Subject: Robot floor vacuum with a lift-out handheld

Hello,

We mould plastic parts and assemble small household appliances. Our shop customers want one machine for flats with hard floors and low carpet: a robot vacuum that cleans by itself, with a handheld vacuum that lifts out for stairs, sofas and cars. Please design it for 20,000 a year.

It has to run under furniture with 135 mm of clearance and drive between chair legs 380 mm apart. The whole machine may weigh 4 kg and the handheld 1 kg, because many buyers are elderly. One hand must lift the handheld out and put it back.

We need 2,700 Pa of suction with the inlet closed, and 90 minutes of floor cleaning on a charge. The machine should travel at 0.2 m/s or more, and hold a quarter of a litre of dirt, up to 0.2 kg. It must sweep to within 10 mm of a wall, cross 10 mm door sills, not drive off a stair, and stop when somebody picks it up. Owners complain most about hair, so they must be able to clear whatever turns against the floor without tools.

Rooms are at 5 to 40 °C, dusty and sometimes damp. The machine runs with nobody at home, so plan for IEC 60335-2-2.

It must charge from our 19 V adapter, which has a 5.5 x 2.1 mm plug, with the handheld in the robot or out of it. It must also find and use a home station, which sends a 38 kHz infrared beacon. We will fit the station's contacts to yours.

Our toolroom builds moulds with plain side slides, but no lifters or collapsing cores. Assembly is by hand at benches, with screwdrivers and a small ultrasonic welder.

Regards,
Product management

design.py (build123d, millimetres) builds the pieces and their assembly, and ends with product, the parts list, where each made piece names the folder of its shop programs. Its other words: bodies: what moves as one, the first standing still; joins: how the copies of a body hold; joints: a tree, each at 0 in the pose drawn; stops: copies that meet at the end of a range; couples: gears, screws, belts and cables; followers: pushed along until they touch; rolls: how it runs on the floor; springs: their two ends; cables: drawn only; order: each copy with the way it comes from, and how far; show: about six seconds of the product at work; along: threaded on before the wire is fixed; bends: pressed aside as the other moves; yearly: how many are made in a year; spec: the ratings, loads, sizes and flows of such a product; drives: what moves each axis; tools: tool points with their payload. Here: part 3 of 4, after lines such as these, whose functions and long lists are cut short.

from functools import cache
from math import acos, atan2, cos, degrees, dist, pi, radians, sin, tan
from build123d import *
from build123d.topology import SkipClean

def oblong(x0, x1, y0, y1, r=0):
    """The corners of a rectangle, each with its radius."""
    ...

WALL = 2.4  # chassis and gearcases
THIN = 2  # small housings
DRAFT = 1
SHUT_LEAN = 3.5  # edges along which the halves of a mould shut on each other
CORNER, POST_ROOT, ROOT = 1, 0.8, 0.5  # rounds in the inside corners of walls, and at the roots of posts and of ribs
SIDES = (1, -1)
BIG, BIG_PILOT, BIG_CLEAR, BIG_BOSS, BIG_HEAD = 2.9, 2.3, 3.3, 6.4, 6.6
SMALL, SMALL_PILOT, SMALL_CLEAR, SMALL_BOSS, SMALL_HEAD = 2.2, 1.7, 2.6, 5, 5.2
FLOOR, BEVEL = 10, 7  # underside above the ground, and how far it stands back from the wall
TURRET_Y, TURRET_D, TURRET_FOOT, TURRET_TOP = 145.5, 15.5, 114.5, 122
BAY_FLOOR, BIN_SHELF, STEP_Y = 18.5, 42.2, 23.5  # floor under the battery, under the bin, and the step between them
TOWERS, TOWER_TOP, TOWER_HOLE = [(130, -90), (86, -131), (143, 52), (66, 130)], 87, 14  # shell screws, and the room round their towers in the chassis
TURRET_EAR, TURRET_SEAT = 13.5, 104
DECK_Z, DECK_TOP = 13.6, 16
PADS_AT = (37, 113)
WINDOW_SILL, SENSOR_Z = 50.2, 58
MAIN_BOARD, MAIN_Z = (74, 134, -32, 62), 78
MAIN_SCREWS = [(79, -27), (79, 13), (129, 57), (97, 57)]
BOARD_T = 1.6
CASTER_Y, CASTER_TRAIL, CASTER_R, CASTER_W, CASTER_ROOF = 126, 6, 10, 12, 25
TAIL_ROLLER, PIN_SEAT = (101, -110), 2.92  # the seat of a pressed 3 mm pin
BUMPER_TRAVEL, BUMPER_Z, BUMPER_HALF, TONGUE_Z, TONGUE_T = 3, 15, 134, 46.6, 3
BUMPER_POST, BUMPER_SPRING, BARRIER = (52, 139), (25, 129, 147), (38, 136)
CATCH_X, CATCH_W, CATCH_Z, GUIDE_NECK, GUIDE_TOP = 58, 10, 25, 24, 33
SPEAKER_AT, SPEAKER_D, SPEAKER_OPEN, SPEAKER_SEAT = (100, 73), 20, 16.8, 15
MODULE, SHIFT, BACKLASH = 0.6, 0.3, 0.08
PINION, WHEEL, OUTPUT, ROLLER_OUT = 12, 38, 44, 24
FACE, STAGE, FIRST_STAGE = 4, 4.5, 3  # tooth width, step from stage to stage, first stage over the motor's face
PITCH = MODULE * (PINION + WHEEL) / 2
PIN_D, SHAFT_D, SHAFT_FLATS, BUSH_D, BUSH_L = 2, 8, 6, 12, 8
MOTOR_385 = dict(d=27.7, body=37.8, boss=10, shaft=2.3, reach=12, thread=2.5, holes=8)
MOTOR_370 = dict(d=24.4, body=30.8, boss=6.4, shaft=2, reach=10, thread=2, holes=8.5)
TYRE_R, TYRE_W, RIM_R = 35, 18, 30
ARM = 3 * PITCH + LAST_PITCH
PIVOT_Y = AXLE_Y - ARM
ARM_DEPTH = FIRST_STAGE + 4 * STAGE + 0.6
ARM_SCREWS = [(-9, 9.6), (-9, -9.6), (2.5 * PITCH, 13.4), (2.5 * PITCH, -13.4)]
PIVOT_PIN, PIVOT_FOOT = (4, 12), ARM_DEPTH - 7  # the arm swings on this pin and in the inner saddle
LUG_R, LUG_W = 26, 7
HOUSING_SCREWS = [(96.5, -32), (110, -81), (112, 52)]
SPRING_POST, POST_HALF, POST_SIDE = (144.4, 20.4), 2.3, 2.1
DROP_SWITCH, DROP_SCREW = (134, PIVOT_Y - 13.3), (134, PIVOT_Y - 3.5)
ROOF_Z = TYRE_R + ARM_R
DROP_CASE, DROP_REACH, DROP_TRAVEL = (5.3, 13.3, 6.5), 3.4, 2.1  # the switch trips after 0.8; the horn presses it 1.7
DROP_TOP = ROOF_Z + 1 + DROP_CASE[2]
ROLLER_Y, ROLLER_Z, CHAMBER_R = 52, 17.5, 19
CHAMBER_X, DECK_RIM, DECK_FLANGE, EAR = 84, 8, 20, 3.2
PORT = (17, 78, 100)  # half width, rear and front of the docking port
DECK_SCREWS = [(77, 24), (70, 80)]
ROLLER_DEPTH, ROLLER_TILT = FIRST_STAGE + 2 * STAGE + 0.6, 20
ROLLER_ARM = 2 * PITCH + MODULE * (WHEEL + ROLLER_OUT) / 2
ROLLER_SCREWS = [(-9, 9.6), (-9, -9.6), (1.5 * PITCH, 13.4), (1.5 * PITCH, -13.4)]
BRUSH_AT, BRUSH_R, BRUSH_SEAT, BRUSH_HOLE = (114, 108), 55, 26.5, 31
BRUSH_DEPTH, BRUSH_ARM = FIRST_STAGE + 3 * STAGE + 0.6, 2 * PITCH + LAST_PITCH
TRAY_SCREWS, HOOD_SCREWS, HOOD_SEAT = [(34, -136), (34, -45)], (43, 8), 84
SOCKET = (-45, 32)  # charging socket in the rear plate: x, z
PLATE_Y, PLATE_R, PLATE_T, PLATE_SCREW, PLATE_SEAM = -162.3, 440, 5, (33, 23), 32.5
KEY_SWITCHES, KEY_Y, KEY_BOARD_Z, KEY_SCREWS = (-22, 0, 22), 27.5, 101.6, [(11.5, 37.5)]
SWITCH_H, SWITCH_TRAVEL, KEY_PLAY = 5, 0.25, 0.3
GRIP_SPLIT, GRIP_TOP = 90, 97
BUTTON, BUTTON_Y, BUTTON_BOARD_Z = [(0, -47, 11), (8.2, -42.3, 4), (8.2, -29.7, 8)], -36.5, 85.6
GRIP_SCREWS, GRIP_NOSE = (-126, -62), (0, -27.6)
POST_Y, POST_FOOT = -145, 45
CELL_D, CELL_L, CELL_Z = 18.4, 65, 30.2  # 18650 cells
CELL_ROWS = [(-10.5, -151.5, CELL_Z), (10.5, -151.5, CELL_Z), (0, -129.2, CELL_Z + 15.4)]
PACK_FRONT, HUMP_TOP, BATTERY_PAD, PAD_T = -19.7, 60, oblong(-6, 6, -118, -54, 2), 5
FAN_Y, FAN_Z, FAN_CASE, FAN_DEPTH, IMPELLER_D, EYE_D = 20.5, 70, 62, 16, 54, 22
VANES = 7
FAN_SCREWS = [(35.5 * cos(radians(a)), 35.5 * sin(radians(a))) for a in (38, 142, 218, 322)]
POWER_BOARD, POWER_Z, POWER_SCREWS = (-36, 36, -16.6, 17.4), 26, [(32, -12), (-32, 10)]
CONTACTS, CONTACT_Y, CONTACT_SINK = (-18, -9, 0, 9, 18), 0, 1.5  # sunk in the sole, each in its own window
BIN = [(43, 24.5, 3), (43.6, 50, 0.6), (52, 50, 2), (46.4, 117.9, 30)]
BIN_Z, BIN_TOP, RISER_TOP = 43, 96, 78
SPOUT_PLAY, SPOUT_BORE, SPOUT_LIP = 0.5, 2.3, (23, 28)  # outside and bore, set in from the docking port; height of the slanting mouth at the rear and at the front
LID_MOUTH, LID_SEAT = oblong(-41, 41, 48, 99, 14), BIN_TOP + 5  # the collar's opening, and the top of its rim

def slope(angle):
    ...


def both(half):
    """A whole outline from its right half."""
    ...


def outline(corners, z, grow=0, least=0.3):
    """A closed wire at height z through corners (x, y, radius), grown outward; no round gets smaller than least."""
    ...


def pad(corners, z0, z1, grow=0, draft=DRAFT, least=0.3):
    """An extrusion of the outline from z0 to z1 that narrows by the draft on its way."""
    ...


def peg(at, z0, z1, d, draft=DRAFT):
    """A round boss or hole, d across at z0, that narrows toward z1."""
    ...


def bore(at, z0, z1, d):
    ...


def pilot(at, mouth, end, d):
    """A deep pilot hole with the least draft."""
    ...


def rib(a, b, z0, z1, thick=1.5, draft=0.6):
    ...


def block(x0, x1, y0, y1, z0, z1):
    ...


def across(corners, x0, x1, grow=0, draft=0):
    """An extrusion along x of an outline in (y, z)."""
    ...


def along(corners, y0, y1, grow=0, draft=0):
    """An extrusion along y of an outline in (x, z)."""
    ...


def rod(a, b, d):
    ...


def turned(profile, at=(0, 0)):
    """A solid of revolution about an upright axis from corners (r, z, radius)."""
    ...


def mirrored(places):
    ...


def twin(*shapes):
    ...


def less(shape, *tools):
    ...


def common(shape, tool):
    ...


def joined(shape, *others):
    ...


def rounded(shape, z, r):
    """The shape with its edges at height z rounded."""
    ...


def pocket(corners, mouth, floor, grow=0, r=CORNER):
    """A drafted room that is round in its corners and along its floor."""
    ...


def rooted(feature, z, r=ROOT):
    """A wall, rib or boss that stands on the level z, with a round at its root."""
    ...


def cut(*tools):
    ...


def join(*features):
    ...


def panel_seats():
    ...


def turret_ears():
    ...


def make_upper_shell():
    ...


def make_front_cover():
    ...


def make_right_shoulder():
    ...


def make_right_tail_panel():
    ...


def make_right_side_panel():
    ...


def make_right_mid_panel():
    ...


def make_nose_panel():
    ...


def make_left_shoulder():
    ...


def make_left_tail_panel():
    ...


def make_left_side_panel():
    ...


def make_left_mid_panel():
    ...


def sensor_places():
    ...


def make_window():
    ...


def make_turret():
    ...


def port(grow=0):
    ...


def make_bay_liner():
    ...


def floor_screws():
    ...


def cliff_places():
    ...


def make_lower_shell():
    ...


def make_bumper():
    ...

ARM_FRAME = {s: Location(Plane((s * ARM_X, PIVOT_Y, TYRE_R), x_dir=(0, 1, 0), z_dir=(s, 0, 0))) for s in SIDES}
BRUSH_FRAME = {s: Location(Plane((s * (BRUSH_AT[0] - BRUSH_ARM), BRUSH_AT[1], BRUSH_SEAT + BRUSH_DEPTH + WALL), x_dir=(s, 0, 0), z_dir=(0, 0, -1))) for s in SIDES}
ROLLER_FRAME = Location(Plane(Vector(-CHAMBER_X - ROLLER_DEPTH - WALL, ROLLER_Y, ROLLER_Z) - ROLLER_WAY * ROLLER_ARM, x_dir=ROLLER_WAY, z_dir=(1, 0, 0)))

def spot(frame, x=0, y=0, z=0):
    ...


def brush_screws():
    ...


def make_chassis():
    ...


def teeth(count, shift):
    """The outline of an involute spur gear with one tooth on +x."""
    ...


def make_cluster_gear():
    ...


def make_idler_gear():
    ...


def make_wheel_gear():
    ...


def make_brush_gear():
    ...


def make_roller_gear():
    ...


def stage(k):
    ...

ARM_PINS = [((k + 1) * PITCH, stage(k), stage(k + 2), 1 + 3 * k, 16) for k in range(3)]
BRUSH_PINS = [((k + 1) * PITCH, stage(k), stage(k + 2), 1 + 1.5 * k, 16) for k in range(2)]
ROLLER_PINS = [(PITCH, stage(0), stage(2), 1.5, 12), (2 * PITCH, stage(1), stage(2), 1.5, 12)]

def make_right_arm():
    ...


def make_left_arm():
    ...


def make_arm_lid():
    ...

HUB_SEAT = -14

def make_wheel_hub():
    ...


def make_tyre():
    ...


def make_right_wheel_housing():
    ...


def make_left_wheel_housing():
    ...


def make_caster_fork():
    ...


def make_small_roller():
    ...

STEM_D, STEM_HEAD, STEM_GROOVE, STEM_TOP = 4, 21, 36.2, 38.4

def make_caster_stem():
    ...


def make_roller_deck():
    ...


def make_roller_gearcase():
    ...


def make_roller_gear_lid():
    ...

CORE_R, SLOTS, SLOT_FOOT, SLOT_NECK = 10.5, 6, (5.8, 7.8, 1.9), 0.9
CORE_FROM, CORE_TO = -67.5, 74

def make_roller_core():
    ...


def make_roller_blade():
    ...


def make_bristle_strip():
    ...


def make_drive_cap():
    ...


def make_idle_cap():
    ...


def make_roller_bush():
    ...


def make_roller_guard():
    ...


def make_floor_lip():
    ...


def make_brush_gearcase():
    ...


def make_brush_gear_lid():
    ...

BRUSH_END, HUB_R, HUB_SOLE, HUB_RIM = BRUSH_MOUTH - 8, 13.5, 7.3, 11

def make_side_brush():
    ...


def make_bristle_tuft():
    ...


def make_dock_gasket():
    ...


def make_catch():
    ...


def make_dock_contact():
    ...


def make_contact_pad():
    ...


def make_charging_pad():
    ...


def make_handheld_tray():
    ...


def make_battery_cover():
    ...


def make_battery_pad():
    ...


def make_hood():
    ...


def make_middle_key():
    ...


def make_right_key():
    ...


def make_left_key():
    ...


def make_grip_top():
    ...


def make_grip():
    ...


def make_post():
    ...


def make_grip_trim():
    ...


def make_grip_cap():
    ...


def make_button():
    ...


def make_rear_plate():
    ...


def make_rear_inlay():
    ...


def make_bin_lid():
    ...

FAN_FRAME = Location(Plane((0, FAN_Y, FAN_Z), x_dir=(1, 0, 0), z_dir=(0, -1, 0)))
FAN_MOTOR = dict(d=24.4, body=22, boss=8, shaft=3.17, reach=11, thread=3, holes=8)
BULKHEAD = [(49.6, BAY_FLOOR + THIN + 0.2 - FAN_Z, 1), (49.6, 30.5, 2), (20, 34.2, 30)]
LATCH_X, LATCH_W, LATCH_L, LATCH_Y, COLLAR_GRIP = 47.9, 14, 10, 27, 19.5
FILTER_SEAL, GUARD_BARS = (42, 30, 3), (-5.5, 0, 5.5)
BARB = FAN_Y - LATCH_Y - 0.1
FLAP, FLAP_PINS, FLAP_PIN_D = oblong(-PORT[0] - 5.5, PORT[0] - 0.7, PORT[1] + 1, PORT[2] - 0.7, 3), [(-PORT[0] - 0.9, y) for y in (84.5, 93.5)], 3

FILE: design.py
SEAL_Y, CAGE_Y = FAN_Y + 2, BIN[0][1] - 1.2  # the filter squeezes its seal from 3 to 2


def latch_windows():
    return twin(pad(oblong(LATCH_X - 2.4, LATCH_X + 0.2, -LATCH_W / 2 - 0.3, LATCH_W / 2 + 0.3), 3, -0.01, draft=0))


def make_bulkhead():
    rim = BIN_TOP - FAN_Z
    with BuildPart() as wall:
        add(pad(both(BULKHEAD), 0, THIN), clean=False)
        join(rooted(peg((0, 0), 1, FAN_DEPTH, FAN_CASE), THIN, CORNER), *(rooted(peg(at, 1, FAN_DEPTH, SMALL_BOSS + 0.3), THIN) for at in FAN_SCREWS))
        join(*(rib(at, (at[0] * 0.85, at[1] * 0.85), 1, FAN_DEPTH, 1.6) for at in FAN_SCREWS))
        cut(rounded(peg((0, 0), FAN_DEPTH + 1, THIN, FAN_CASE - 3.4), THIN, CORNER))
        arm = [(LATCH_X + 0.15, 1), (LATCH_X + 1.65, 1), (LATCH_X + 1.45, -LATCH_L), (LATCH_X + 0.5, -LATCH_L), (LATCH_X - 1.05, BARB - 0.8), (LATCH_X - 1.05, BARB), (LATCH_X, BARB)]
        join(*twin(common(along(arm, -10, 10), pad(oblong(40, 60, -LATCH_W / 2, LATCH_W / 2), 1, -25, draft=SHUT_LEAN))))  # hooks for the bin's latches, level with the filter's seal
        join(*twin(pad(oblong(LATCH_X + 0.05, LATCH_X + 1.6, rim - 5, rim - 0.1), 1, -COLLAR_GRIP, draft=0.6), rooted(pad(oblong(18, 30, rim + THIN + 0.1, rim + THIN + 2.3), 1, -10.5, draft=0.6), 0)))  # under and over its collar
        for level, play in ((-22, 0.3), (23, 0.1)):  # against its back
            join(*twin(rooted(rib((27, level), (39, level), 1, FAN_Y - BIN[0][1] - (rim - level) * slope(DRAFT) + play, 1.6), 0)))
        eye = less(peg((0, 0), -1, 3, EYE_D), *(rib((x, -15), (x, 15), 4, -2, 1.6, DRAFT) for x in GUARD_BARS))  # three bars keep a finger from the impeller
        cut(*eye.solids(), *latch_windows(), *(pilot(at, FAN_DEPTH + 0.1, THIN, SMALL_PILOT) for at in FAN_SCREWS))
    return wall.part


def make_fan_plate():
    with BuildPart() as plate:
        with BuildSketch(Plane.XY.offset(FAN_DEPTH)):
            Circle(FAN_CASE / 2 - 0.3)
            for x, y in FAN_SCREWS:
                SlotCenterPoint((x * 0.9, y * 0.9), (x, y), 6.4)
            with Locations(*FAN_SCREWS):
                Circle(SMALL_CLEAR / 2, mode=Mode.SUBTRACT)
            with PolarLocations(24.5, 10):  # the air leaves between the spokes
                Trapezoid(12.6, 7, 73, rotation=90, mode=Mode.SUBTRACT)
            Circle(FAN_MOTOR["boss"] / 2 + 0.05, mode=Mode.SUBTRACT)
            with Locations(*mirrored([(FAN_MOTOR["holes"], 0)])):
                Circle(1.65, mode=Mode.SUBTRACT)
        extrude(amount=THIN)
        shield = -FAN_MOTOR["d"] / 2 - 1.5
        join(rib((-12, shield), (12, shield), FAN_DEPTH + 1, FAN_DEPTH + THIN + FAN_MOTOR["body"] + 1, 1.6))  # wall between the motor and the upper cell
    return plate.part


def shroud_line(drop=0):
    """The inner face of the impeller's shroud, (r, z), from its rim to its eye."""
    return [(IMPELLER_D / 2, 7.4 - drop), (EYE_D / 2 + 2, 4.8 - drop)]


def make_impeller():
    back, r = 11.4, IMPELLER_D / 2
    (_, z1), (r0, z0) = shroud_line()
    vane = [(r0 + 0.4, -0.6), (19.5, 6.4, 20), (20.2, 17), (18.8, 17.4), (18, 7, 19), (r0 + 0.4, 1.4)]
    with BuildPart() as impeller:
        with BuildSketch(Plane.XZ):
            Polygon((1.57, 6), (3.4, 6), (4, 9.6), (7, back), (r, back), (r, back + 1.3), (1.57, back + 1.3), align=None)
        revolve(axis=Axis.Z)
        join(*(Rot(0, 0, 360 / VANES * k + 7) * pad(vane, back + 0.5, 3.5) for k in range(VANES)))
        cut(turned([(r0, 2), (r, 2), (r, z1), (r0, z0)]))
    return impeller.part


def make_impeller_shroud():
    with BuildPart() as shroud:
        with BuildSketch(Plane.XZ):
            Polygon(*shroud_line(), (EYE_D / 2, 3.9), (EYE_D / 2 + 0.1, 2.5), (EYE_D / 2 + 1.4, 2.5), (EYE_D / 2 + 2.4, 3.6), shroud_line(1.2)[0], align=None)
        revolve(axis=Axis.Z)
    return shroud.part


def make_filter_seal():
    with BuildPart() as seal:
        with BuildSketch():
            Circle(FILTER_SEAL[0] / 2)
            Circle(FILTER_SEAL[1] / 2, mode=Mode.SUBTRACT)
        extrude(amount=-FILTER_SEAL[2])
    return seal.part


def make_filter():
    flange, start = FAN_Y - SEAL_Y, FAN_Y - CAGE_Y
    with BuildPart() as cartridge:
        with BuildSketch(Plane.XY.offset(start)):
            Polygon(*((PLEAT_R[k % 2] * cos(pi * k / PLEATS), PLEAT_R[k % 2] * sin(pi * k / PLEATS)) for k in range(2 * PLEATS)), align=None)
        extrude(amount=-PLEAT_L)
        join(bore((0, 0), flange, start, 46), peg((0, 0), start, start - 3, CAGE_D - 2.98), bore((0, 0), start - PLEAT_L, start - PLEAT_L - 1.5, 36))
        cut(bore((0, 0), 0, start - PLEAT_L, 20))
    return cartridge.part


CAGE_D, CAGE_L, CAGE_BAND, CAGE_DRAFT, CAGE_SLOTS, MESH_T = 42.6, 52.5, 8, 1.6, 24, 0.3
PLEATS, PLEAT_R, PLEAT_L = 50, (17.7, 10.5), 48


def cage_cone(depth, past=0):
    """The cyclone, so far under its face: a plain band that sits in the bin, and the slotted cone."""
    start = FAN_Y - CAGE_Y
    return joined(peg((0, 0), start + past, start - CAGE_BAND, CAGE_D - 2 * depth), peg((0, 0), start - CAGE_BAND, start - CAGE_L + depth, CAGE_D - 0.7 - 2 * depth, CAGE_DRAFT))


def make_cyclone():
    start = FAN_Y - CAGE_Y
    with BuildPart() as cage:
        add(cage_cone(0), clean=False)
        join(bore((0, 0), start, FAN_Y - BIN[0][1], 49), pad(oblong(-1.2, 1.2, -CAGE_D / 2 - 1.4, 0.8 - CAGE_D / 2), start - 1, start - 4))  # flange and key
        cut(cage_cone(1.5, 0.01))
        cut(*(Rot(0, 0, 360 / CAGE_SLOTS * k) * pad(oblong(CAGE_D / 2 - 3.8, 25, -1.5, 1.5), start - CAGE_L - 1, start - CAGE_BAND - 3, draft=0.8) for k in range(CAGE_SLOTS)))  # slots behind the mesh
    return cage.part


def make_mesh():
    start, end_, d = FAN_Y - CAGE_Y - CAGE_BAND, FAN_Y - CAGE_Y - CAGE_L, CAGE_D - 0.72
    with BuildPart() as thimble:
        add(peg((0, 0), start, end_ - MESH_T, d + 2 * MESH_T, CAGE_DRAFT), clean=False)
        cut(peg((0, 0), start, end_, d, CAGE_DRAFT))
    return thimble.part


def bin_room():
    return pocket(both(BIN), BIN_TOP + 1, BIN_Z + THIN, -THIN + 0.1)


def bin_outlet():
    """The seat of the cyclone, with a notch for its key."""
    return joined(rod((0, 15, FAN_Z), (0, 27.6, FAN_Z), CAGE_D + 0.3), block(-1.35, 1.35, 15, 27.6, FAN_Z - CAGE_D / 2 - 1.6, FAN_Z))


def bin_latch():
    """A leaf on the bin's shoulder: finger and thumb pinch the two with 6 N, and pull the bin off."""
    inner, outer, tip, root = LATCH_X - 3, LATCH_X - 1.5, BIN[0][1] - 1, BIN[2][1] + 1.2
    ridges = [p for y in (34, 36.5, 39) for p in ((outer, y - 0.7), (outer + 0.6, y - 0.3), (outer + 0.6, y + 0.3), (outer, y + 0.7))]
    plan = [(inner, root), (inner, tip), (outer - 0.2, tip), (LATCH_X - 0.25, LATCH_Y - 0.8), (LATCH_X - 0.25, LATCH_Y), (outer, LATCH_Y), *ridges, (outer, root)]
    top = FAN_Z + LATCH_W / 2
    return common(pad(plan, top, top - LATCH_W, draft=0.6), across([(tip - 1, 60), (root + 1, 60), (root + 1, top), (tip - 1, top - 0.4)], 40, 55))


def make_bin():
    rear, front = SPOUT_LIP
    with BuildPart() as bin_:
        add(pad(both(BIN), BIN_TOP, BIN_Z), clean=False)
        join(*twin(bin_latch()), rod((0, BIN[0][1], FAN_Z), (0, 26, FAN_Z), 49))
        cut(bin_room())
        # The spout plugs into the roller deck; out of the robot it is the nozzle, and the taper that tools push on to
        join(less(rooted(pad(port(-SPOUT_PLAY), BIN_Z + 1, rear - 1, draft=0.6), BIN_Z, CORNER), across([(PORT[1], rear), (PORT[2], front), (PORT[2], 10), (PORT[1], 10)], -30, 30)))
        join(rooted(pad(port(-0.3), BIN_Z + 1, RISER_TOP, draft=0.6), BIN_Z + THIN, CORNER))
        join(*(rooted(peg(at, BIN_Z + 1, RISER_TOP, 5.2, 0.6), BIN_Z + THIN) for at in FLAP_PINS), *(bore(at, RISER_TOP - 1, RISER_TOP + 2.4, FLAP_PIN_D) for at in FLAP_PINS))
        cut(pad(port(-SPOUT_BORE), rear - 1, RISER_TOP + 1, draft=0.6), bin_outlet())
    return bin_.part


def make_inlet_flap():
    with BuildPart() as flap:
        with BuildSketch(Plane.XY.offset(RISER_TOP)):
            add(Face(outline(FLAP, 0)))
            with Locations(*FLAP_PINS):
                Circle(FLAP_PIN_D / 2, mode=Mode.SUBTRACT)
        extrude(amount=1)
    return flap.part


def make_bin_collar():
    plan = [(50, 24.5, 2), (53.8, 27, 2), (46.4, 117.9, 30)]
    with BuildPart() as collar:
        add(pad(both(plan), BIN_TOP, BIN_TOP + THIN), clean=False)
        join(pad(LID_MOUTH, BIN_TOP + 1, LID_SEAT, 1.9))
        cut(pad(LID_MOUTH, BIN_TOP + 6, BIN_TOP - 1, 0.2), pad(LID_MOUTH, BIN_TOP + 5.1, BIN_TOP + 4, 1, 42))
        join(less(pad(both(BIN), BIN_TOP + 1, BIN_TOP - 1.6, -THIN, least=CORNER), pad(both(BIN), BIN_TOP - 2, BIN_TOP + 2, -THIN - 1.3)))  # tongue in the bin's mouth
        join(rib((1.6 - PORT[0], PORT[1] + 2), (1.6 - PORT[0], PORT[2] + 6), BIN_TOP, RISER_TOP + 1, 1.8))  # holds the flap down beside its pins, and turns the air to the right wall, round the cyclone
    return collar.part


def make_lid_seal():
    with BuildPart() as seal:  # firm foam: the collar squeezes it from 3.1 to 2.1
        add(pad(LID_MOUTH, BIN_TOP + 0.4, BIN_TOP + 4.2, 1.1, 0), clean=False)
        cut(pad(LID_MOUTH, BIN_TOP, BIN_TOP + 5, -2, 0))
    return seal.part


# ---------------------------------------------------------------- boards and bought parts


def board(corners, holes, thick=BOARD_T):
    with BuildPart() as plate:
        with BuildSketch():
            add(Face(outline(corners, 0)))
            for x, y, d in holes:
                with Locations((x, y)):
                    Circle(d / 2, mode=Mode.SUBTRACT)
        extrude(amount=thick)
    return plate.part


# Boards: outline and holes (x, y, diameter)
MAIN_PCB = (oblong(*MAIN_BOARD, 2), [(*at, 3.2) for at in MAIN_SCREWS])
POWER_PCB = (oblong(*POWER_BOARD, 2), [(*at, 2.7) for at in POWER_SCREWS])
KEY_PCB = (oblong(-31, 31, 22.6, 40.2, 7), [(*at, 2.4) for at in mirrored(KEY_SCREWS)])
BUTTON_PCB = (oblong(-10, 10, BUTTON_Y - 22, BUTTON_Y + 4, 2), [(0, BUTTON_Y - 13, 2.4), (6, BUTTON_Y - 13, 2.2)])
SENSOR_PCB = (oblong(-11, 11, -12, 11, 2), [(0, 0, 3.2), (6.5, 0, 2)])
BAFFLE, BAFFLE_T = oblong(-2, 2, 4, 15.3, 0.5), 6
PLUG_PITCH = {"VH": 3.96, "XH": 2.5, "PH": 2, "ZH": 1.5, "SH": 1}  # the JST series
POWER_PIN = (PLUG_PITCH["VH"] / 2, 0.55)
SENSOR_SOCKET, KEY_SOCKET, BUTTON_SOCKET = (0, -7.6), (-11, 27), (6.4, BUTTON_Y - 7)


def power_pins(table):
    """The plated holes of a board's power socket."""
    _, _, x, y, turn = table[0]
    return [(*spot(Pos(x, y) * Rot(0, 0, turn), *pin)[:2], 1.7) for pin in mirrored([POWER_PIN])]


def make_main_board():
    return board(MAIN_PCB[0], MAIN_PCB[1] + power_pins(MAIN_SOCKETS))


def make_power_board():
    return board(POWER_PCB[0], POWER_PCB[1] + power_pins(POWER_SOCKETS))


def make_key_board():
    return board(*KEY_PCB)


def make_button_board():
    return board(*BUTTON_PCB)


def make_sensor_board():
    return board(*SENSOR_PCB)


def make_sensor_baffle():
    with BuildPart() as baffle:  # black foam from the board to the window: the lamp can't shine into the receiver
        with BuildSketch():
            add(Face(outline(BAFFLE, 0)))
        extrude(amount=BAFFLE_T)
    return baffle.part


def motor_can(size):
    d, body = size["d"], size["body"]
    with BuildPart() as motor:
        add(bore((0, 0), 0, 5 - body, d))
        fillet(motor.faces().sort_by(Axis.Z)[-1].edges(), 0.9)
        join(bore((0, 0), 5 - body, -body, d - 1), bore((0, 0), 0, 2, size["boss"]), bore((0, 0), -body, -body - 1.5, size["boss"]))
        join(*(block(s * d / 3 - 0.2, s * d / 3 + 0.2, -1.4, 1.4, -body, -body - 3) for s in SIDES))  # terminals
        cut(bore((0, 0), 3, -body - 2, size["shaft"] + 0.06), *(bore((0, s * size["holes"]), 1, -4, size["thread"]) for s in SIDES))
    return motor.part


def motor_shaft(size, tail=0):
    with BuildPart() as shaft:
        add(bore((0, 0), -size["body"] - 1.5 - tail, size["reach"], size["shaft"]))
        chamfer(shaft.edges().group_by(Axis.Z)[-1], 0.2)
        if tail:
            join(bore((0, 0), -size["body"] - tail + 1, -size["body"] - tail - 1.5, 14))  # magnet disc
    return shaft.part


def make_wheel_motor():
    body = MOTOR_385["body"]
    with BuildPart() as motor:
        add(motor_can(MOTOR_385))
        join(less(bore((0, 0), -body - 2, -body - 3.2, 26), bore((0, 0), 0, -50, 6)), block(-7, 7, 8, 12.5, -body - 3.2, -body - 8), *(block(x - 2, x + 2, -10.5, -8.5, -body - 3.2, -body - 6) for x in (-4, 4)))  # encoder board, socket, Hall sensors
    return motor.part


def pinion(size):
    gear = teeth(PINION, SHIFT)
    with BuildPart() as part:
        extrude(Pos(0, 0, FIRST_STAGE - 0.3) * gear, FACE + 0.6)
        cut(bore((0, 0), 0, 10, size["shaft"] - 0.012))
    return part.part


def screw(d, long, tapping=True):
    """A pan head screw with a cross recess; the head's underside is at z = 0."""
    head, high = (1.9 * d, 0.83 * d) if tapping else {2: (4, 1.6), 2.5: (5, 2.1), 3: (5.6, 2.4)}[d]
    point = (0.8 * d, 0.1 * d) if tapping else (0.3, d / 2 - 0.3)
    with BuildPart() as part:
        with BuildSketch(Plane.XZ):
            Polygon((0, -long), (point[1], -long), (d / 2, point[0] - long), (d / 2, 0), (head / 2, 0), (head / 2, high / 2), (head / 3.1, high), (0, high), align=None)
        revolve(axis=Axis.Z)
        cut(block(-d / 2, d / 2, -d / 10, d / 10, high / 2, high), block(-d / 10, d / 10, -d / 2, d / 2, high / 2, high))
    return part.part


def tube(outer, inner, long):
    with BuildPart() as part:
        with BuildSketch():
            Circle(outer / 2)
            Circle(inner / 2, mode=Mode.SUBTRACT)
        extrude(amount=long)
    return part.part


def dowel(d, long):
    with BuildPart() as pin:
        Cylinder(d / 2, long, align=(Align.CENTER, Align.CENTER, Align.MIN))
        chamfer(pin.edges().filter_by(GeomType.CIRCLE), d / 10)
    return pin.part


def make_e_clip():
    with BuildPart() as clip:
        with BuildSketch():
            Circle(3.5)
            Circle(1.6, mode=Mode.SUBTRACT)
            with Locations((0, 3)):
                Rectangle(2.7, 5, mode=Mode.SUBTRACT)
        extrude(amount=0.6)
    return clip.part


def make_battery_pack():
    with BuildPart() as pack:
        for x, y, z in CELL_ROWS:
            for start in (y, y + CELL_L + 0.6):
                cell = rod((x, start, z), (x, start + CELL_L, z), CELL_D)
                join(cell.chamfer(0.4, None, cell.edges().filter_by(GeomType.CIRCLE)), rod((x, start + 60, z), (x, start + CELL_L + (1 if start == y else 0.3), z), 7))
        join(along([(-9, CELL_Z - 1), (9, CELL_Z - 1), (0, CELL_Z + 14)], CELL_ROWS[2][1] + 3, PACK_FRONT - 1), along(oblong(-19.5, 19.5, CELL_Z - 9, CELL_Z + 9, 8.5), PACK_FRONT - 1.6, PACK_FRONT))  # carrier and its end cap
        join(along([(-16.8, 36.9), (-18, 37.7), (-10.1, 49.3), (-8.9, 48.5)], -120, -40), along([(-12, 36), (-16, 39.2), (-10.2, 47.7), (-5, 45)], -110, -50))  # protection board
    return pack.part


def pin_places(kind):
    """Where the pins of a socket lie along it, from its series and pin count."""
    pitch, pins = PLUG_PITCH[kind[:2]], int(kind[2])
    return [(k - (pins - 1) / 2) * pitch for k in range(pins)]


def socket(kind):
    # An upright board socket, in one piece with its keyed plug; its sizes go with its pitch
    p, pins = PLUG_PITCH[kind[:2]], pin_places(kind)
    half = pins[-1] + p
    with BuildPart() as part:
        add(block(-half, half, -1.125 * p, 1.125 * p, 0, 3 * p))
        join(block(0.7 - half, half - 0.7, -0.85 * p, 0.65 * p, 3 * p, 3.6 * p), block(0.2 - half, half - 0.2, -0.85 * p, 1.1 * p, 3.6 * p, 4 * p))
        cut(block(1.1 * p - half, half - 1.1 * p, 0.8 * p, 1.5 * p, p, 3 * p), *(block(x - 0.3 * p, x + 0.3 * p, -0.5 * p, 0.3 * p, 3.25 * p, 5 * p) for x in pins))
    return part.part


def flat_socket(pins):
    # A lying socket of 1 mm pitch, in one piece with its plug
    half = pins / 2 + 1
    with BuildPart() as part:
        add(block(-half, half, -2.1, 2.1, 0, 2.9))
        join(block(0.5 - half, half - 0.5, -3.6, -2.1, 0.4, 2.6))
    return part.part


def make_power_socket():
    # A two-pole socket of 3.96 mm pitch, in one piece with its latched plug
    with BuildPart() as part:
        add(block(-3.9, 3.9, -4.2, 4.2, 0, 3.2))
        join(block(-3.9, 3.9, -4.2, 2.4, 3.2, 14), block(-2.4, 2.4, 2.4, 4.2, 3.2, 11), *(block(x - 0.55, x + 0.55, y - 0.55, y + 0.55, -3.2, 1) for x, y in mirrored([POWER_PIN])))
        cut(*(block(x - 1.4, x + 1.4, -2.6, 0.8, 11, 15) for x in (-1.98, 1.98)))
    return part.part


# Springs: wire, outer diameter, active coils, free and fitted length
HOOKS = (PIVOT_Y + 0.7, SPRING_POST[1] + POST_HALF + 0.5)  # through the lug of the arm, and round the post
ARM_SPRING = (1, 8, 35, 49, HOOKS[1] - HOOKS[0])  # 26 N: the base rests on the arms' stops, with or without the handheld
BUMPER_COIL = (0.4, 5.5, 9, 23, BUMPER_SPRING[2] - BUMPER_SPRING[1])
CATCH_COIL = (0.5, 6, 10, 25.5, 17.85)  # 2.9 N: the catches let go at about 8 N, so the handheld always lifts out and the base, 27 N, stays on the floor


def spring(size):
    return tube(size[1], size[1] - 2 * size[0], size[4])


def make_drop_switch():
    wide, long, high = DROP_CASE
    with BuildPart() as case:
        add(block(-wide / 2, wide / 2, -long / 2, long / 2, 0, high))
        join(*(block(-0.6, 0.6, y - 0.25, y + 0.25, high, 10) for y in (-5.08, 0, 5.08)))
        cut(bore((0, -1.5), -1, 5, 1.7))
    return case.part


def make_drop_plunger():
    with BuildPart() as plunger:
        add(bore((0, -1.5), -DROP_REACH, 2.6, 1.6))
        fillet(plunger.edges().group_by(Axis.Z)[0], 0.3)
    return plunger.part


def make_loudspeaker():
    r, cone = SPEAKER_D / 2, SPEAKER_OPEN / 2
    with BuildPart() as speaker:
        with BuildSketch(Plane.XZ):
            Polygon((0, 0.5), (3.6, 1.4), (cone, 0.5), (cone, 0), (r, 0), (r, 1), (8.1, 1), (7.7, 2.5), (5, 2.5), (5, 4), (0, 4), align=None)
        revolve(axis=Axis.Z)
        join(block(-1.9, 1.9, 5.3, 7, 2.4, 3.1))  # terminals
    return speaker.part


def make_tact_switch():
    with BuildPart() as body:
        add(block(-3, 3, -3, 3, 0, 3.5))
        join(*(block(s * 3, s * 4.5, y - 0.35, y + 0.35, 0, 0.3) for s in SIDES for y in (-2.25, 2.25)))
        cut(bore((0, 0), 2, 4, 3.6))
    return body.part


def make_tact_button():
    with BuildPart() as button:
        add(bore((0, 0), 2 + SWITCH_TRAVEL, SWITCH_H, 3.5))
    return button.part


def make_light_barrier():
    with BuildPart() as barrier:
        add(block(-6.5, 6.5, -3, 3, 0, 10))
        cut(block(-2.5, 2.5, -4, 4, 3, 11))
        join(pad(oblong(-3.2, 3.2, -9.7, -2, 2), 5, 6.5, draft=0))
        cut(block(-2.5, 2.5, -3, 4, 3, 11), bore((0, -6.5), 0, 9, SMALL_CLEAR))
    return barrier.part


def make_cliff_sensor():
    with BuildPart() as sensor:
        add(pad(oblong(-9, 9, -4.5, 4.5, 1.5), FLOOR + 0.3, 23, draft=0))
        join(pad(oblong(7, 17, -3.5, 3.5, 2), 21, 22.6, draft=0))
        cut(bore((13.5, 0), 20, 24, SMALL_CLEAR), *(bore((s * 4, 0), FLOOR, FLOOR + 2, 5) for s in SIDES))
    return sensor.part


def make_beacon_receiver():
    with BuildPart() as receiver:
        add(bore((0, 0), TURRET_SEAT + 2, TURRET_FOOT - 2.2, 12.35))
        join(block(-3, 3, -2, 2, TURRET_FOOT - 2.2, TURRET_FOOT + 1))
    return receiver.part


def make_charging_socket():
    with BuildPart() as socket:
        add(rod((0, -157.6, 0), (0, -146, 0), 8))
        cut(less(rod((0, -159, 0), (0, -148.5, 0), 5.7), rod((0, -157, 0), (0, -148, 0), 2)))
    return socket.part


# ---------------------------------------------------------------- places

HAND = {1: "right", -1: "left"}
UP, DOWN = Location(), Rot(180, 0, 0)


def meshed(angle, driver, driven):
    """The turn of a gear that meshes with one on its -x side."""
    return 180 / driven - angle * driver / driven

TURNS = [0]
for _ in range(3):
    TURNS.append(meshed(TURNS[-1], PINION, WHEEL))
WHEEL_TURN, ROLLER_TURN = meshed(TURNS[3], PINION, OUTPUT), meshed(TURNS[2], WHEEL, ROLLER_OUT)
BRUSH_TURN = meshed(TURNS[2], PINION, OUTPUT) + 9 * 360 / OUTPUT
AXLES = {s: ARM_FRAME[s] * Pos(ARM, 0) * Rot(0, 0, WHEEL_TURN) for s in SIDES}
ROLLER_AXIS = ROLLER_FRAME * Pos(ROLLER_ARM, 0, CHAMBER_X + ROLLER_DEPTH + WALL) * Rot(0, 0, ROLLER_TURN)
BRUSH_AXES = {s: Pos(s * BRUSH_AT[0], BRUSH_AT[1]) * Rot(0, 0, -BRUSH_TURN) for s in SIDES}
WHEEL_MOTORS = {s: ARM_FRAME[s] * Rot(0, 0, 90 - 90 * s) for s in SIDES}
SMALL_ROLLERS = [(0, CASTER_Y - CASTER_TRAIL), *mirrored([TAIL_ROLLER])]
FAN_MOTOR_AT = FAN_FRAME * Pos(0, 0, FAN_DEPTH + THIN) * Rot(180, 0, 90)
SWITCHES = [Pos(x, KEY_Y, KEY_BOARD_Z + BOARD_T) for x in KEY_SWITCHES] + [Pos(0, BUTTON_Y, BUTTON_BOARD_Z + BOARD_T)]
SENSOR_PLUGS = [place * Pos(*SENSOR_SOCKET, SENSOR_Z + BOARD_T) for place in sensor_places()]
BUTTON_PLUG = Pos(*BUTTON_SOCKET, BUTTON_BOARD_Z + BOARD_T) * Rot(0, 0, 180)
DROPS = [Pos(*at, ROOF_Z + 1) for at in mirrored([DROP_SWITCH])]

# Sockets of each board: reference, series and pin count, x, y, turn. Like sockets on one board have like pins, so no lead fits where it would do harm
MAIN_SOCKETS = [("J1", "VH2", 79.8, 26, 90), ("J22", "PH4", 78.5, 36.3, 90), ("J2", "PH6", 92, -27.5, 0), ("J3", "PH6", 78.5, -12, 90), ("J4", "XH3", 119, 57.5, 0), ("J5", "PH2", 88, 57.5, 0), ("J6", "PH2", 79, 57.5, 0),
                ("J7", "ZH2", 129.5, -25, 90), ("J8", "ZH2", 78.5, 2, 90), ("J9", "XH2", 78.5, 46.3, 90), *((f"J{10 + k}", "ZH3" if k < 5 else "PH3", 129.5, 46 - 10 * k, 90) for k in range(7)),
                *((f"J{17 + k}", "PH3", 122 - 10 * k, 47, 0) for k in range(4)), ("J21", "PH3", 109, 57.5, 0), ("J23", "SH2", 111, -28.2, 0)]
POWER_SOCKETS = [("J1", "VH2", -30, -10.5, 90), ("J2", "PH6", 32, 1, 90), ("J3", "PH2", -20, -13, 0), ("J4", "ZH6", 19, -13, 0), ("J5", "ZH2", -12.6, -13, 0), ("J6", "ZH3", -23, 13.5, 0)]


def sockets(kind):
    return [Pos(x, y, z + BOARD_T) * Rot(0, 0, turn) for table, z in ((MAIN_SOCKETS, MAIN_Z), (POWER_SOCKETS, POWER_Z)) for _, this, x, y, turn in table if this == kind]


def heads(spots, z, way=UP, frame=Location()):
    """Places of screws whose heads bear at height z."""
    return [frame * Pos(at[0], at[1], z) * way for at in spots]


def motor_screws(frame, size):
    return heads([(0, s * size["holes"]) for s in SIDES], WALL, frame=frame)


def clusters(frame, ks):
    return [frame * Pos((k + 1) * PITCH, 0, stage(k)) * Rot(0, 0, TURNS[k + 1]) for k in ks]


def gear_pins(frame, pins):
    return [frame * Pos(x, 0, start) for x, _, _, start, _ in pins]


def each(places, piece):
    return [place * piece for place in places]


if __name__ == "__main__":
    here, arms, brushes = Location(), list(ARM_FRAME.values()), list(BRUSH_FRAME.values())
    big = {long: screw(BIG, long) for long in (9.5, 13, 16)}
    small = {long: screw(SMALL, long) for long in (6.5, 9.5)}
    cluster, bush, lying = make_cluster_gear(), tube(BUSH_D, SHAFT_D, BUSH_L), Rot(0, 90, 0)
    assembly = Compound(children=[
        here * make_lower_shell(),  # Lower shell-1
        here * make_upper_shell(),  # Upper shell-1
        here * make_front_cover(),  # Front cover-1
        here * make_right_shoulder(),  # Right shoulder-1
        here * make_left_shoulder(),  # Left shoulder-1
        here * make_nose_panel(),  # Nose panel-1
        here * make_right_mid_panel(),  # Right mid panel-1
        here * make_left_mid_panel(),  # Left mid panel-1
        here * make_right_side_panel(),  # Right side panel-1
        here * make_left_side_panel(),  # Left side panel-1
        here * make_right_tail_panel(),  # Right tail panel-1
        here * make_left_tail_panel(),  # Left tail panel-1
        here * make_window(),  # Sensor window-1
        Pos(0, TURRET_Y) * make_turret(),  # Turret-1
        Pos(0, TURRET_Y) * make_beacon_receiver(),  # Beacon receiver-1
        here * make_bay_liner(),  # Bay liner-1
        here * make_chassis(),  # Chassis-1
        *each([Pos(x, y, z - THIN) * DOWN for x, y, z in panel_seats()], small[6.5]),  # Panel screw
        *each(heads(turret_ears(), TURRET_SEAT - THIN, DOWN), small[6.5]),  # Turret screw
        *each(heads(mirrored(TOWERS), TOWER_TOP - WALL, DOWN), big[13]),  # Shell screw
        *each(heads(floor_screws(), DECK_Z - THIN, DOWN), big[13]),  # Floor screw
        here * make_bumper(),  # Bumper-1
        *each([Pos(x, y, TONGUE_Z + TONGUE_T / 2) * Rot(-90, 0, 0) for x, y, _ in mirrored([BUMPER_SPRING])], spring(BUMPER_COIL)),  # Bumper spring
        *each(heads(mirrored([BUMPER_POST]), TONGUE_Z + TONGUE_T + 0.3), tube(9, 3.2, 0.8)),  # Bumper washer
        *each(heads(mirrored([BUMPER_POST]), TONGUE_Z + TONGUE_T + 1.1), big[9.5]),  # Bumper screw
        *each(heads(mirrored([BARRIER]), 33), make_light_barrier()),  # Light barrier
        *each(heads(mirrored([(BARRIER[0], BARRIER[1] - 6.5)]), 39.5), small[6.5]),  # Barrier screw
        *each(cliff_places(), make_cliff_sensor()),  # Cliff sensor
        *each([place * Pos(13.5, 0, 22.6) for place in cliff_places()], small[6.5]),  # Cliff screw
        *each([place * Pos(0, 0, SENSOR_Z) for place in sensor_places()], make_sensor_board()),  # Sensor board
        *each([place * Pos(0, 0, SENSOR_Z + BOARD_T) for place in sensor_places()], make_sensor_baffle()),  # Sensor baffle
        *each([place * Pos(0, 0, SENSOR_Z + BOARD_T) for place in sensor_places()], big[16]),  # Sensor screw
        Pos(0, 0, MAIN_Z) * make_main_board(),  # Main board-1
        *each(heads(MAIN_SCREWS, MAIN_Z + BOARD_T), big[9.5]),  # Main board screw
        *each(sockets("VH2"), make_power_socket()),  # Power socket
        *each(sockets("XH2"), socket("XH2")),  # Large two-way socket
        *each(sockets("XH3"), socket("XH3")),  # Large three-way socket
        *each(sockets("PH2"), socket("PH2")),  # Two-way socket
        *each(sockets("PH3") + SENSOR_PLUGS, socket("PH3")),  # Three-way socket
        *each(sockets("PH4"), socket("PH4")),  # Four-way socket
        *each(sockets("PH6"), socket("PH6")),  # Six-way socket
        *each(sockets("ZH2"), socket("ZH2")),  # Small two-way socket
        *each(sockets("ZH3"), socket("ZH3")),  # Small three-way socket
        *each(sockets("ZH6"), socket("ZH6")),  # Small six-way socket
        *each(sockets("SH2"), flat_socket(2)),  # Speaker socket
        Pos(*SPEAKER_AT, SPEAKER_SEAT) * make_loudspeaker(),  # Loudspeaker-1
        *each(heads(mirrored([PADS_AT]), FLOOR - 1), make_charging_pad()),  # Charging pad
        *each([Pos(x, CONTACT_Y, DECK_TOP) for x in CONTACTS], make_dock_contact()),  # Dock contact
        here * make_dock_gasket(),  # Dock gasket-1
        *each([here, Rot(0, 0, 180)], make_catch()),  # Catch
        *each([Rot(0, 0, a) * Pos(CATCH_X + 4, 0, CATCH_Z) * lying for a in (0, 180)], spring(CATCH_COIL)),  # Catch spring
        Pos(0, CASTER_Y) * make_caster_fork(),  # Caster fork-1
        Pos(0, CASTER_Y) * make_caster_stem(),  # Caster stem-1
        Pos(0, CASTER_Y, STEM_GROOVE) * make_e_clip(),  # Caster clip-1
        *each(heads(SMALL_ROLLERS, CASTER_R, lying), make_small_roller()),  # Small roller
        Pos(*SMALL_ROLLERS[0], CASTER_R) * lying * Pos(0, 0, -10) * dowel(3, 20),  # Caster pin-1
        *each(heads(SMALL_ROLLERS[1:], CASTER_R, lying * Pos(0, 0, -10)), dowel(3, 20)),  # Roller pin
        ARM_FRAME[1] * make_right_arm(),  # Right arm-1
        ARM_FRAME[-1] * make_left_arm(),  # Left arm-1
        *each(arms, make_arm_lid()),  # Arm lid
        *each([f * Pos(0, 0, PIVOT_FOOT) for f in arms], dowel(*PIVOT_PIN)),  # Pivot pin
        *each([p for f in arms for p in heads(ARM_SCREWS, ARM_DEPTH + WALL, frame=f)], small[9.5]),  # Arm screw
        *each(WHEEL_MOTORS.values(), make_wheel_motor()),  # Wheel motor
        *each(arms, motor_shaft(MOTOR_385, 5)),  # Wheel motor shaft
        *each(arms, pinion(MOTOR_385)),  # Wheel pinion
        *each([p for f in (*arms, ROLLER_FRAME) for p in motor_screws(f, MOTOR_385)], screw(2.5, 5, False)),  # Motor screw
        *each([*(p for f in arms for p in clusters(f, (0, 2))), *(p for f in (*brushes, ROLLER_FRAME) for p in clusters(f, (0,)))], cluster),  # Acetal cluster
        *each([p for f in (*arms, *brushes) for p in clusters(f, (1,))], cluster),  # Nylon cluster
        *each([*(p for f in arms for p in gear_pins(f, ARM_PINS)), *(p for f in brushes for p in gear_pins(f, BRUSH_PINS))], dowel(PIN_D, 16)),  # Gear pin
        *each([*(f * Pos(ARM, 0) for f in arms), *(f * Pos(BRUSH_ARM, 0, BRUSH_DEPTH) for f in brushes), ROLLER_FRAME * Pos(ROLLER_ARM, 0, ROLLER_DEPTH)], bush),  # Output bush
        *each([axle * Pos(0, 0, stage(4)) * DOWN for axle in AXLES.values()], make_wheel_gear()),  # Wheel gear
        *each(AXLES.values(), make_wheel_hub()),  # Wheel hub
        *each(AXLES.values(), make_tyre()),  # Tyre
        *each([axle * Pos(0, 0, HUB_SEAT - THIN) * DOWN for axle in AXLES.values()], big[9.5]),  # Wheel screw
        here * make_right_wheel_housing(),  # Right wheel housing-1
        here * make_left_wheel_housing(),  # Left wheel housing-1
        *each(heads([(s * x, y) for s in SIDES for x, y in HOUSING_SCREWS], TYRE_R + 2.2), big[9.5]),  # Housing screw
        *each(heads(mirrored([(SPRING_POST[0], HOOKS[0])]), TYRE_R + LUG_R, Rot(-90, 0, 0)), spring(ARM_SPRING)),  # Arm spring
        *each(DROPS, make_drop_switch()),  # Drop switch
        *each(DROPS, make_drop_plunger()),  # Drop plunger
        *each(heads(mirrored([DROP_SCREW]), DROP_TOP), tube(8, 2.7, 0.8)),  # Switch washer
        *each(heads(mirrored([DROP_SCREW]), DROP_TOP + 0.8), small[6.5]),  # Switch screw
        here * make_roller_deck(),  # Roller deck-1
        *each(heads(mirrored(DECK_SCREWS), DECK_FLANGE + EAR), big[9.5]),  # Deck screw
        ROLLER_FRAME * make_roller_gearcase(),  # Roller gearcase-1
        ROLLER_FRAME * make_roller_gear_lid(),  # Roller gear lid-1
        *each([*heads(ROLLER_SCREWS[:2], ROLLER_DEPTH + WALL, frame=ROLLER_FRAME), *heads(ROLLER_SCREWS[2:], ROLLER_DEPTH + WALL + 2.4, frame=ROLLER_FRAME)], small[9.5]),  # Gearcase screw
        ROLLER_FRAME * motor_can(MOTOR_385),  # Roller motor-1
        ROLLER_FRAME * motor_shaft(MOTOR_385),  # Roller motor shaft-1
        ROLLER_FRAME * pinion(MOTOR_385),  # Roller pinion-1
        *each(gear_pins(ROLLER_FRAME, ROLLER_PINS), dowel(PIN_D, 12)),  # Short gear pin
        clusters(ROLLER_FRAME, (1,))[0] * make_idler_gear(),  # Idler gear-1
        ROLLER_FRAME * Pos(ROLLER_ARM, 0, stage(1)) * Rot(0, 0, ROLLER_TURN) * make_roller_gear(),  # Roller gear-1
        ROLLER_AXIS * make_roller_core(),  # Roller core-1
        *each([ROLLER_AXIS * Rot(0, 0, 120 * k) for k in range(SLOTS // 2)], make_roller_blade()),  # Roller blade
        *each([ROLLER_AXIS * Rot(0, 0, 120 * k + 60) for k in range(SLOTS // 2)], make_bristle_strip()),  # Bristle strip
        ROLLER_AXIS * make_drive_cap(),  # Drive cap-1
        ROLLER_AXIS * make_idle_cap(),  # Idle cap-1
        ROLLER_AXIS * Pos(0, 0, CORE_TO - 8) * dowel(3, 16),  # Idle pin-1
        Pos(0, ROLLER_Y, ROLLER_Z) * lying * make_roller_bush(),  # Roller bush-1
        here * make_roller_guard(),  # Roller guard-1
        here * make_floor_lip(),  # Floor lip-1
        *each(brushes, make_brush_gearcase()),  # Brush gearcase
        *each(brushes, make_brush_gear_lid()),  # Brush gear lid
        *each(heads(brush_screws(), BRUSH_SEAT + WALL + EAR), big[13]),  # Brush case screw
        *each(brushes, motor_can(MOTOR_370)),  # Brush motor
        *each(brushes, motor_shaft(MOTOR_370)),  # Brush motor shaft
        *each(brushes, pinion(MOTOR_370)),  # Brush pinion
        *each([p for f in brushes for p in motor_screws(f, MOTOR_370)], screw(2, 5, False)),  # Brush motor screw
        *each([f * Pos(BRUSH_ARM, 0, stage(2)) * Rot(0, 0, BRUSH_TURN) for f in brushes], make_brush_gear()),  # Brush gear
        *each(BRUSH_AXES.values(), make_side_brush()),  # Side brush
        *each([axis * Rot(0, 0, a) for axis in BRUSH_AXES.values() for a in (0, 180)], make_bristle_tuft()),  # Bristle tuft
        *each(heads(mirrored([BRUSH_AT]), BRUSH_END - 1.8, DOWN), big[9.5]),  # Brush screw
        here * make_handheld_tray(),  # Handheld tray-1
        here * make_battery_cover(),  # Battery cover-1
        *each(heads(mirrored(TRAY_SCREWS), 20.6, DOWN), small[6.5]),  # Tray screw
        here * make_battery_pack(),  # Battery pack-1
        here * make_battery_pad(),  # Battery pad-1
        Pos(0, 0, POWER_Z) * make_power_board(),  # Power board-1
        *each(heads(POWER_SCREWS, POWER_Z + BOARD_T), small[6.5]),  # Power board screw
        *each([Pos(x, CONTACT_Y, BAY_FLOOR + CONTACT_SINK) for x in CONTACTS], make_contact_pad()),  # Contact pad
        here * make_hood(),  # Hood-1
        *each(heads(mirrored([HOOD_SCREWS]), HOOD_SEAT - WALL, DOWN), big[13]),  # Hood screw
        here * make_left_key(),  # Left key-1
        here * make_middle_key(),  # Middle key-1
        here * make_right_key(),  # Right key-1
        Pos(0, 0, KEY_BOARD_Z) * make_key_board(),  # Key board-1
        *each(heads(mirrored(KEY_SCREWS), KEY_BOARD_Z, DOWN), small[6.5]),  # Key board screw
        Pos(*KEY_SOCKET, KEY_BOARD_Z + BOARD_T) * flat_socket(6),  # Key socket-1
        *each(SWITCHES, make_tact_switch()),  # Key switch
        *each(SWITCHES, make_tact_button()),  # Key switch button
        here * make_post(),  # Post-1
        here * make_grip(),  # Grip-1
        Pos(0, POST_Y, 58 + THIN) * big[9.5],  # Post screw-1
        here * make_grip_top(),  # Grip top-1
        *each(heads([GRIP_NOSE, *((0, y) for y in GRIP_SCREWS)], GRIP_TOP), small[6.5]),  # Grip screw
        here * make_grip_trim(),  # Grip trim-1
        here * make_grip_cap(),  # Grip cap-1
        here * make_button(),  # Button-1
        Pos(0, 0, BUTTON_BOARD_Z) * make_button_board(),  # Button board-1
        BUTTON_PLUG * flat_socket(2),  # Button socket-1
        Pos(0, BUTTON_Y - 13, BUTTON_BOARD_Z + BOARD_T) * small[6.5],  # Button board screw-1
        here * make_rear_plate(),  # Rear plate-1
        here * make_rear_inlay(),  # Rear inlay-1
        *each([Pos(x, -156.6, z) * Rot(90, 0, 0) for x, z in mirrored([PLATE_SCREW])], small[6.5]),  # Plate screw
        Pos(SOCKET[0], 0, SOCKET[1]) * make_charging_socket(),  # Charging socket-1
        FAN_FRAME * make_bulkhead(),  # Bulkhead-1
        FAN_FRAME * make_fan_plate(),  # Fan plate-1
        *each(heads(FAN_SCREWS, FAN_DEPTH + THIN, frame=FAN_FRAME), small[6.5]),  # Fan screw
        FAN_MOTOR_AT * motor_can(FAN_MOTOR),  # Fan motor-1
        FAN_MOTOR_AT * motor_shaft(FAN_MOTOR),  # Fan motor shaft-1
        *each(heads(mirrored([(FAN_MOTOR["holes"], 0)]), FAN_DEPTH, DOWN, FAN_FRAME), screw(3, 5, False)),  # Fan motor screw
        FAN_FRAME * make_impeller(),  # Impeller-1
        FAN_FRAME * make_impeller_shroud(),  # Impeller shroud-1
        FAN_FRAME * make_filter_seal(),  # Filter seal-1
        FAN_FRAME * make_filter(),  # Filter-1
        FAN_FRAME * make_cyclone(),  # Cyclone-1
        FAN_FRAME * make_mesh(),  # Mesh-1
        here * make_bin(),  # Bin-1
        here * make_inlet_flap(),  # Inlet flap-1
        here * make_bin_collar(),  # Bin collar-1
        here * make_bin_lid(),  # Bin lid-1
        here * make_lid_seal(),  # Lid seal-1
    ])


# ---------------------------------------------------------------- product


def copies(piece, *numbers):
    """The names of copies of one piece, from the first number to the last."""
    return [f"{piece}-{k}" for k in range(numbers[0], numbers[-1] + 1)]


def ones(*pieces):
    return [f"{piece}-1" for piece in pieces]


def made(material, finish, *names, **more):
    return {name: {"folder": name.lower().replace(" ", "_"), "material": material, "finish": finish, **more} for name in names}


def bought(what, *names, **more):
    return {name: {"bought": what, **more} for name in names}


def motor(what, name, size, grams, *pinions):
    threads = [{"male": False, "d": size["thread"], "pitch": {2: 0.4, 2.5: 0.45, 3: 0.5}[size["thread"]], "from": [0, s * size["holes"], 0], "to": [0, s * size["holes"], -4]} for s in SIDES]
    return {**bought(what, name, finish="zinc steel", grams=grams, threads=threads), **bought(what, f"{name} shaft", material="steel", finish="steel"), **bought(what, *pinions, material="brass", finish="brass")}


def way(frame, sign=1):
    return [round(sign * c, 6) for c in frame.z_axis.direction]


def put(names, side=None, travel=60, **more):
    return {"put": [names] if isinstance(names, str) else names, **({"from": side, "travel": travel} if side else {}), **more}


def group(name, steps, side, travel=60, **more):
    return [{"group": name, "steps": steps}, put("@" + name, side, travel, **more)]


def hinge(name, on, at, axis, **more):
    return {"name": name, "type": "hinge", "on": on, "moves": name, "at": list(at), "axis": axis, **more}


def slide(name, on, at, axis, travel, **more):
    return {"name": name, "type": "slide", "on": on, "moves": name, "at": list(at), "axis": axis, "range": travel, **more}


TOP, BOTTOM, FRONT, REAR, RIGHT, LEFT = [0, 0, 1], [0, 0, -1], [0, 1, 0], [0, -1, 0], [1, 0, 0], [-1, 0, 0]
WHITE, BLACK, GREY = "#f4f4f2 plastic", "#111112 plastic", "#3a3a3c plastic"

PIECES = {
    **made("PC-ABS", WHITE, "Lower shell", "Upper shell", "Front cover", "Right shoulder", "Left shoulder", "Bumper"),
    **made("PC-ABS", BLACK, "Nose panel", "Right mid panel", "Left mid panel", "Right side panel", "Left side panel", "Right tail panel", "Left tail panel", "Bay liner"),
    **made("PBT-GF30", GREY, "Chassis", "Right wheel housing", "Left wheel housing", "Roller deck"),
    **made("PC-ABS", GREY, "Roller guard", "Wheel hub"),
    **made("PC", "#48484a plastic", "Sensor window"),
    **made("PC", BLACK, "Turret"),
    **made("PBT-GF30", GREY, "Right arm", "Left arm", "Arm lid", "Roller gearcase", "Roller gear lid", "Brush gearcase", "Brush gear lid"),
    **made("acetal (POM)", "white plastic", "Acetal cluster", "Wheel gear", "Brush gear", "Roller gear", "Roller bush"),
    **made("acetal (POM)", BLACK, "Catch", "Small roller"),
    **made("PA6", "#e6dfc8 plastic", "Nylon cluster", "Idler gear"),
    **made("PA6", BLACK, "Caster fork", "Side brush"),
    **made("TPE", "black rubber", "Tyre"),
    **made("PP", GREY, "Roller core", "Drive cap", "Idle cap"),
    **made("rubber EPDM", "#e8405a rubber", "Roller blade"),
    **made("rubber EPDM", "black rubber", "Floor lip"),
    **made("foam", "dark grey rubber", "Dock gasket", "Filter seal", "Lid seal", "Battery pad", "Sensor baffle"),
    **made("silicone", "grey rubber", "Inlet flap"),
    **made("cold-heading steel C10C", "zinc steel", "Caster stem"),
    **made("phosphor bronze", "nickel", "Dock contact", flexible=True),
    **made("brass C260", "nickel", "Contact pad", "Charging pad"),
    **made("spring steel", "steel", "Arm spring", "Bumper spring", "Catch spring"),
    **made("FR4", "green", "Main board", "Power board", "Key board", "Button board", "Sensor board"),
    **made("PC-ABS V0", BLACK, "Handheld tray", "Battery cover", "Hood", "Bulkhead", "Fan plate"),
    **made("ABS", BLACK, "Left key", "Middle key", "Right key", "Post", "Grip", "Grip top", "Grip cap", "Rear plate"),
    **made("ABS", "#2c2c2e plastic", "Rear inlay", "Cyclone"),
    **made("ABS", "#c9cacc paint", "Grip trim"),
    **made("PC", "white plastic", "Button"),
    **made("PC", "#38383a plastic", "Bin", "Bin collar", "Bin lid"),
    **made("PA6-GF30", BLACK, "Impeller", "Impeller shroud"),
    **bought("TAPPING 2.2x6.5", "Panel screw", "Turret screw", "Barrier screw", "Cliff screw", "Tray screw", "Power board screw", "Key board screw", "Grip screw", "Button board screw", "Plate screw", "Fan screw", "Switch screw"),
    **bought("TAPPING 2.2x9.5", "Arm screw", "Gearcase screw"),
    **bought("TAPPING 2.9x9.5", "Bumper screw", "Main board screw", "Wheel screw", "Housing screw", "Deck screw", "Brush screw", "Post screw"),
    **bought("TAPPING 2.9x13", "Shell screw", "Floor screw", "Brush case screw", "Hood screw"),
    **bought("TAPPING 2.9x16", "Sensor screw"),
    **bought("ISO7045 M2.5x5", "Motor screw"),
    **bought("ISO7045 M2x5", "Brush motor screw"),
    **bought("ISO7045 M3x5", "Fan motor screw"),
    **bought("ISO2338 2x16", "Gear pin"),
    **bought("ISO2338 2x12", "Short gear pin"),
    **bought("ISO2338 3x20", "Roller pin"),
    **bought("steel pin 3 x 20 with one knurled end", "Caster pin", material="steel", finish="steel"),
    **bought("half-length grooved pin 3 x 16, ISO 8745", "Idle pin", material="steel", finish="steel"),
    **bought("half-length grooved pin 4 x 12, ISO 8745", "Pivot pin", material="steel", finish="steel"),
    **bought("DIN6799 3.2", "Caster clip"),
    **bought("large washer ISO 7093 M3", "Bumper washer", material="steel", finish="zinc steel"),
    **bought("large washer DIN 9021 M2.5", "Switch washer", material="steel", finish="zinc steel"),
    **bought("sintered bronze bush 8 x 12 x 8", "Output bush", material="sintered bronze", finish="bronze"),
    **bought("brass motor pinion, module 0.6, 12 teeth, bore 2", "Brush pinion", material="brass", finish="brass"),
    **motor("DC motor 385, 12 V 5 W, 9500 rpm, with Hall encoder and pinion m0.6 x 12", "Wheel motor", MOTOR_385, 80, "Wheel pinion"),
    **motor("DC motor 385, 12 V 9 W, 9500 rpm, with pinion m0.6 x 12", "Roller motor", MOTOR_385, 75, "Roller pinion"),
    **motor("DC motor 370 with knurled shaft, 12 V 1.5 W, 6400 rpm", "Brush motor", MOTOR_370, 50),
    **motor("brushless motor 2422 with built-in driver and knurled shaft, 10.8 V 30 W, 25000 rpm", "Fan motor", FAN_MOTOR, 50),
    **bought("lithium-ion battery pack 3S2P 18650, 10.8 V 6.7 Ah, with protection board and thermistor", "Battery pack", finish="#2c62b0 plastic", grams=315),
    **bought("pleated EPA 11 filter cartridge 46 x 51", "Filter", material="paper", finish="white", grams=14),
    **bought("stainless wire mesh thimble 42 x 45, 0.25 mm mesh", "Mesh", material="stainless steel", finish="steel", grams=4),
    **bought("nylon strip brush 141 mm", "Bristle strip", material="nylon bristles", finish="grey plastic", grams=3, flexible=True),
    **bought("nylon bristle tuft 50 mm", "Bristle tuft", material="nylon bristles", finish=BLACK, grams=0.3, flexible=True),
    **bought("sealed long-stroke microswitch 13.3 x 5.3 x 6.5, 12 V 0.1 A", "Drop switch", "Drop plunger", material="PA6", finish=BLACK),
    **bought("tact switch 6 x 6 x 5, 12 V 50 mA", "Key switch", "Key switch button", material="PA6", finish=BLACK),
    **bought("slotted light barrier 3.3 V, 5 mm gap", "Light barrier", finish=BLACK, grams=1.5),
    **bought("infrared reflex cliff sensor 3.3 V", "Cliff sensor", finish=BLACK, grams=3),
    **bought("infrared receiver module 38 kHz, 3.3 V", "Beacon receiver", finish=BLACK, grams=1.5),
    **bought("loudspeaker 20 x 4, 32 ohm 0.25 W", "Loudspeaker", finish="zinc steel", grams=2.5),
    **bought("DC socket 5.5 x 2.1, 24 V 2 A", "Charging socket", finish=BLACK, grams=2),
    **bought("JST VH connector, 2 pins, 10 A", "Power socket", finish="white plastic", grams=1),
    **bought("JST SH connector, 6 pins, 1 A", "Key socket", material="PA6", finish="white plastic"),
    **bought("JST SH connector, 2 pins, 1 A", "Button socket", "Speaker socket", material="PA6", finish="white plastic"),
    **bought("JST XH connector, 2 pins, 3 A", "Large two-way socket", finish="white plastic", grams=0.4),
    **bought("JST XH connector, 3 pins, 3 A", "Large three-way socket", finish="white plastic", grams=0.5),
    **bought("JST PH connector, 2 pins, 2 A", "Two-way socket", finish="white plastic", grams=0.2),
    **bought("JST PH connector, 3 pins, 2 A", "Three-way socket", finish="white plastic", grams=0.3),
    **bought("JST PH connector, 4 pins, 2 A", "Four-way socket", finish="white plastic", grams=0.4),
    **bought("JST PH connector, 6 pins, 2 A", "Six-way socket", finish="white plastic", grams=0.5),
    **bought("JST ZH connector, 2 pins, 1 A", "Small two-way socket", material="PA6", finish="white plastic"),
    **bought("JST ZH connector, 3 pins, 1 A", "Small three-way socket", material="PA6", finish="white plastic"),
    **bought("JST ZH connector, 6 pins, 1 A", "Small six-way socket", material="PA6", finish="white plastic"),
}

BODIES, JOINTS, COUPLES, JOINS, STOPS, SPRINGS, FOLLOWERS, DRIVES = {"base": []}, [], [], [], [], [], [], []


def moving(joint, names):
    JOINTS.append(joint)
    BODIES[joint["name"]] = names


def gear_train(name, on, frame, gears, rotor):
    """Greased gears from the output back to the motor: (copy, place along the case, teeth that drive, teeth that are driven)."""
    driver = name
    for k, ((ahead_, _, _, driven), (copy, x, driving, _)) in enumerate(zip(gears, gears[1:])):
        joint = f"{name} gear {len(gears) - 2 - k}" if x else f"{name} rotor"
        moving(hinge(joint, on, spot(frame, x, 0, WALL), way(frame)), [copy] if x else [copy, rotor])
        COUPLES.append({"follows": joint, "drive": driver, "ratio": -driven / driving, "between": [copy, ahead_]})
        driver = joint


def drive(joint, motor_name, k, rated, peak, speed):
    DRIVES.append({"joint": joint, "by": [f"{motor_name}-{k}", f"{motor_name} shaft-{k}"], "rated": rated, "peak": peak, "speed": speed, "brake": False})
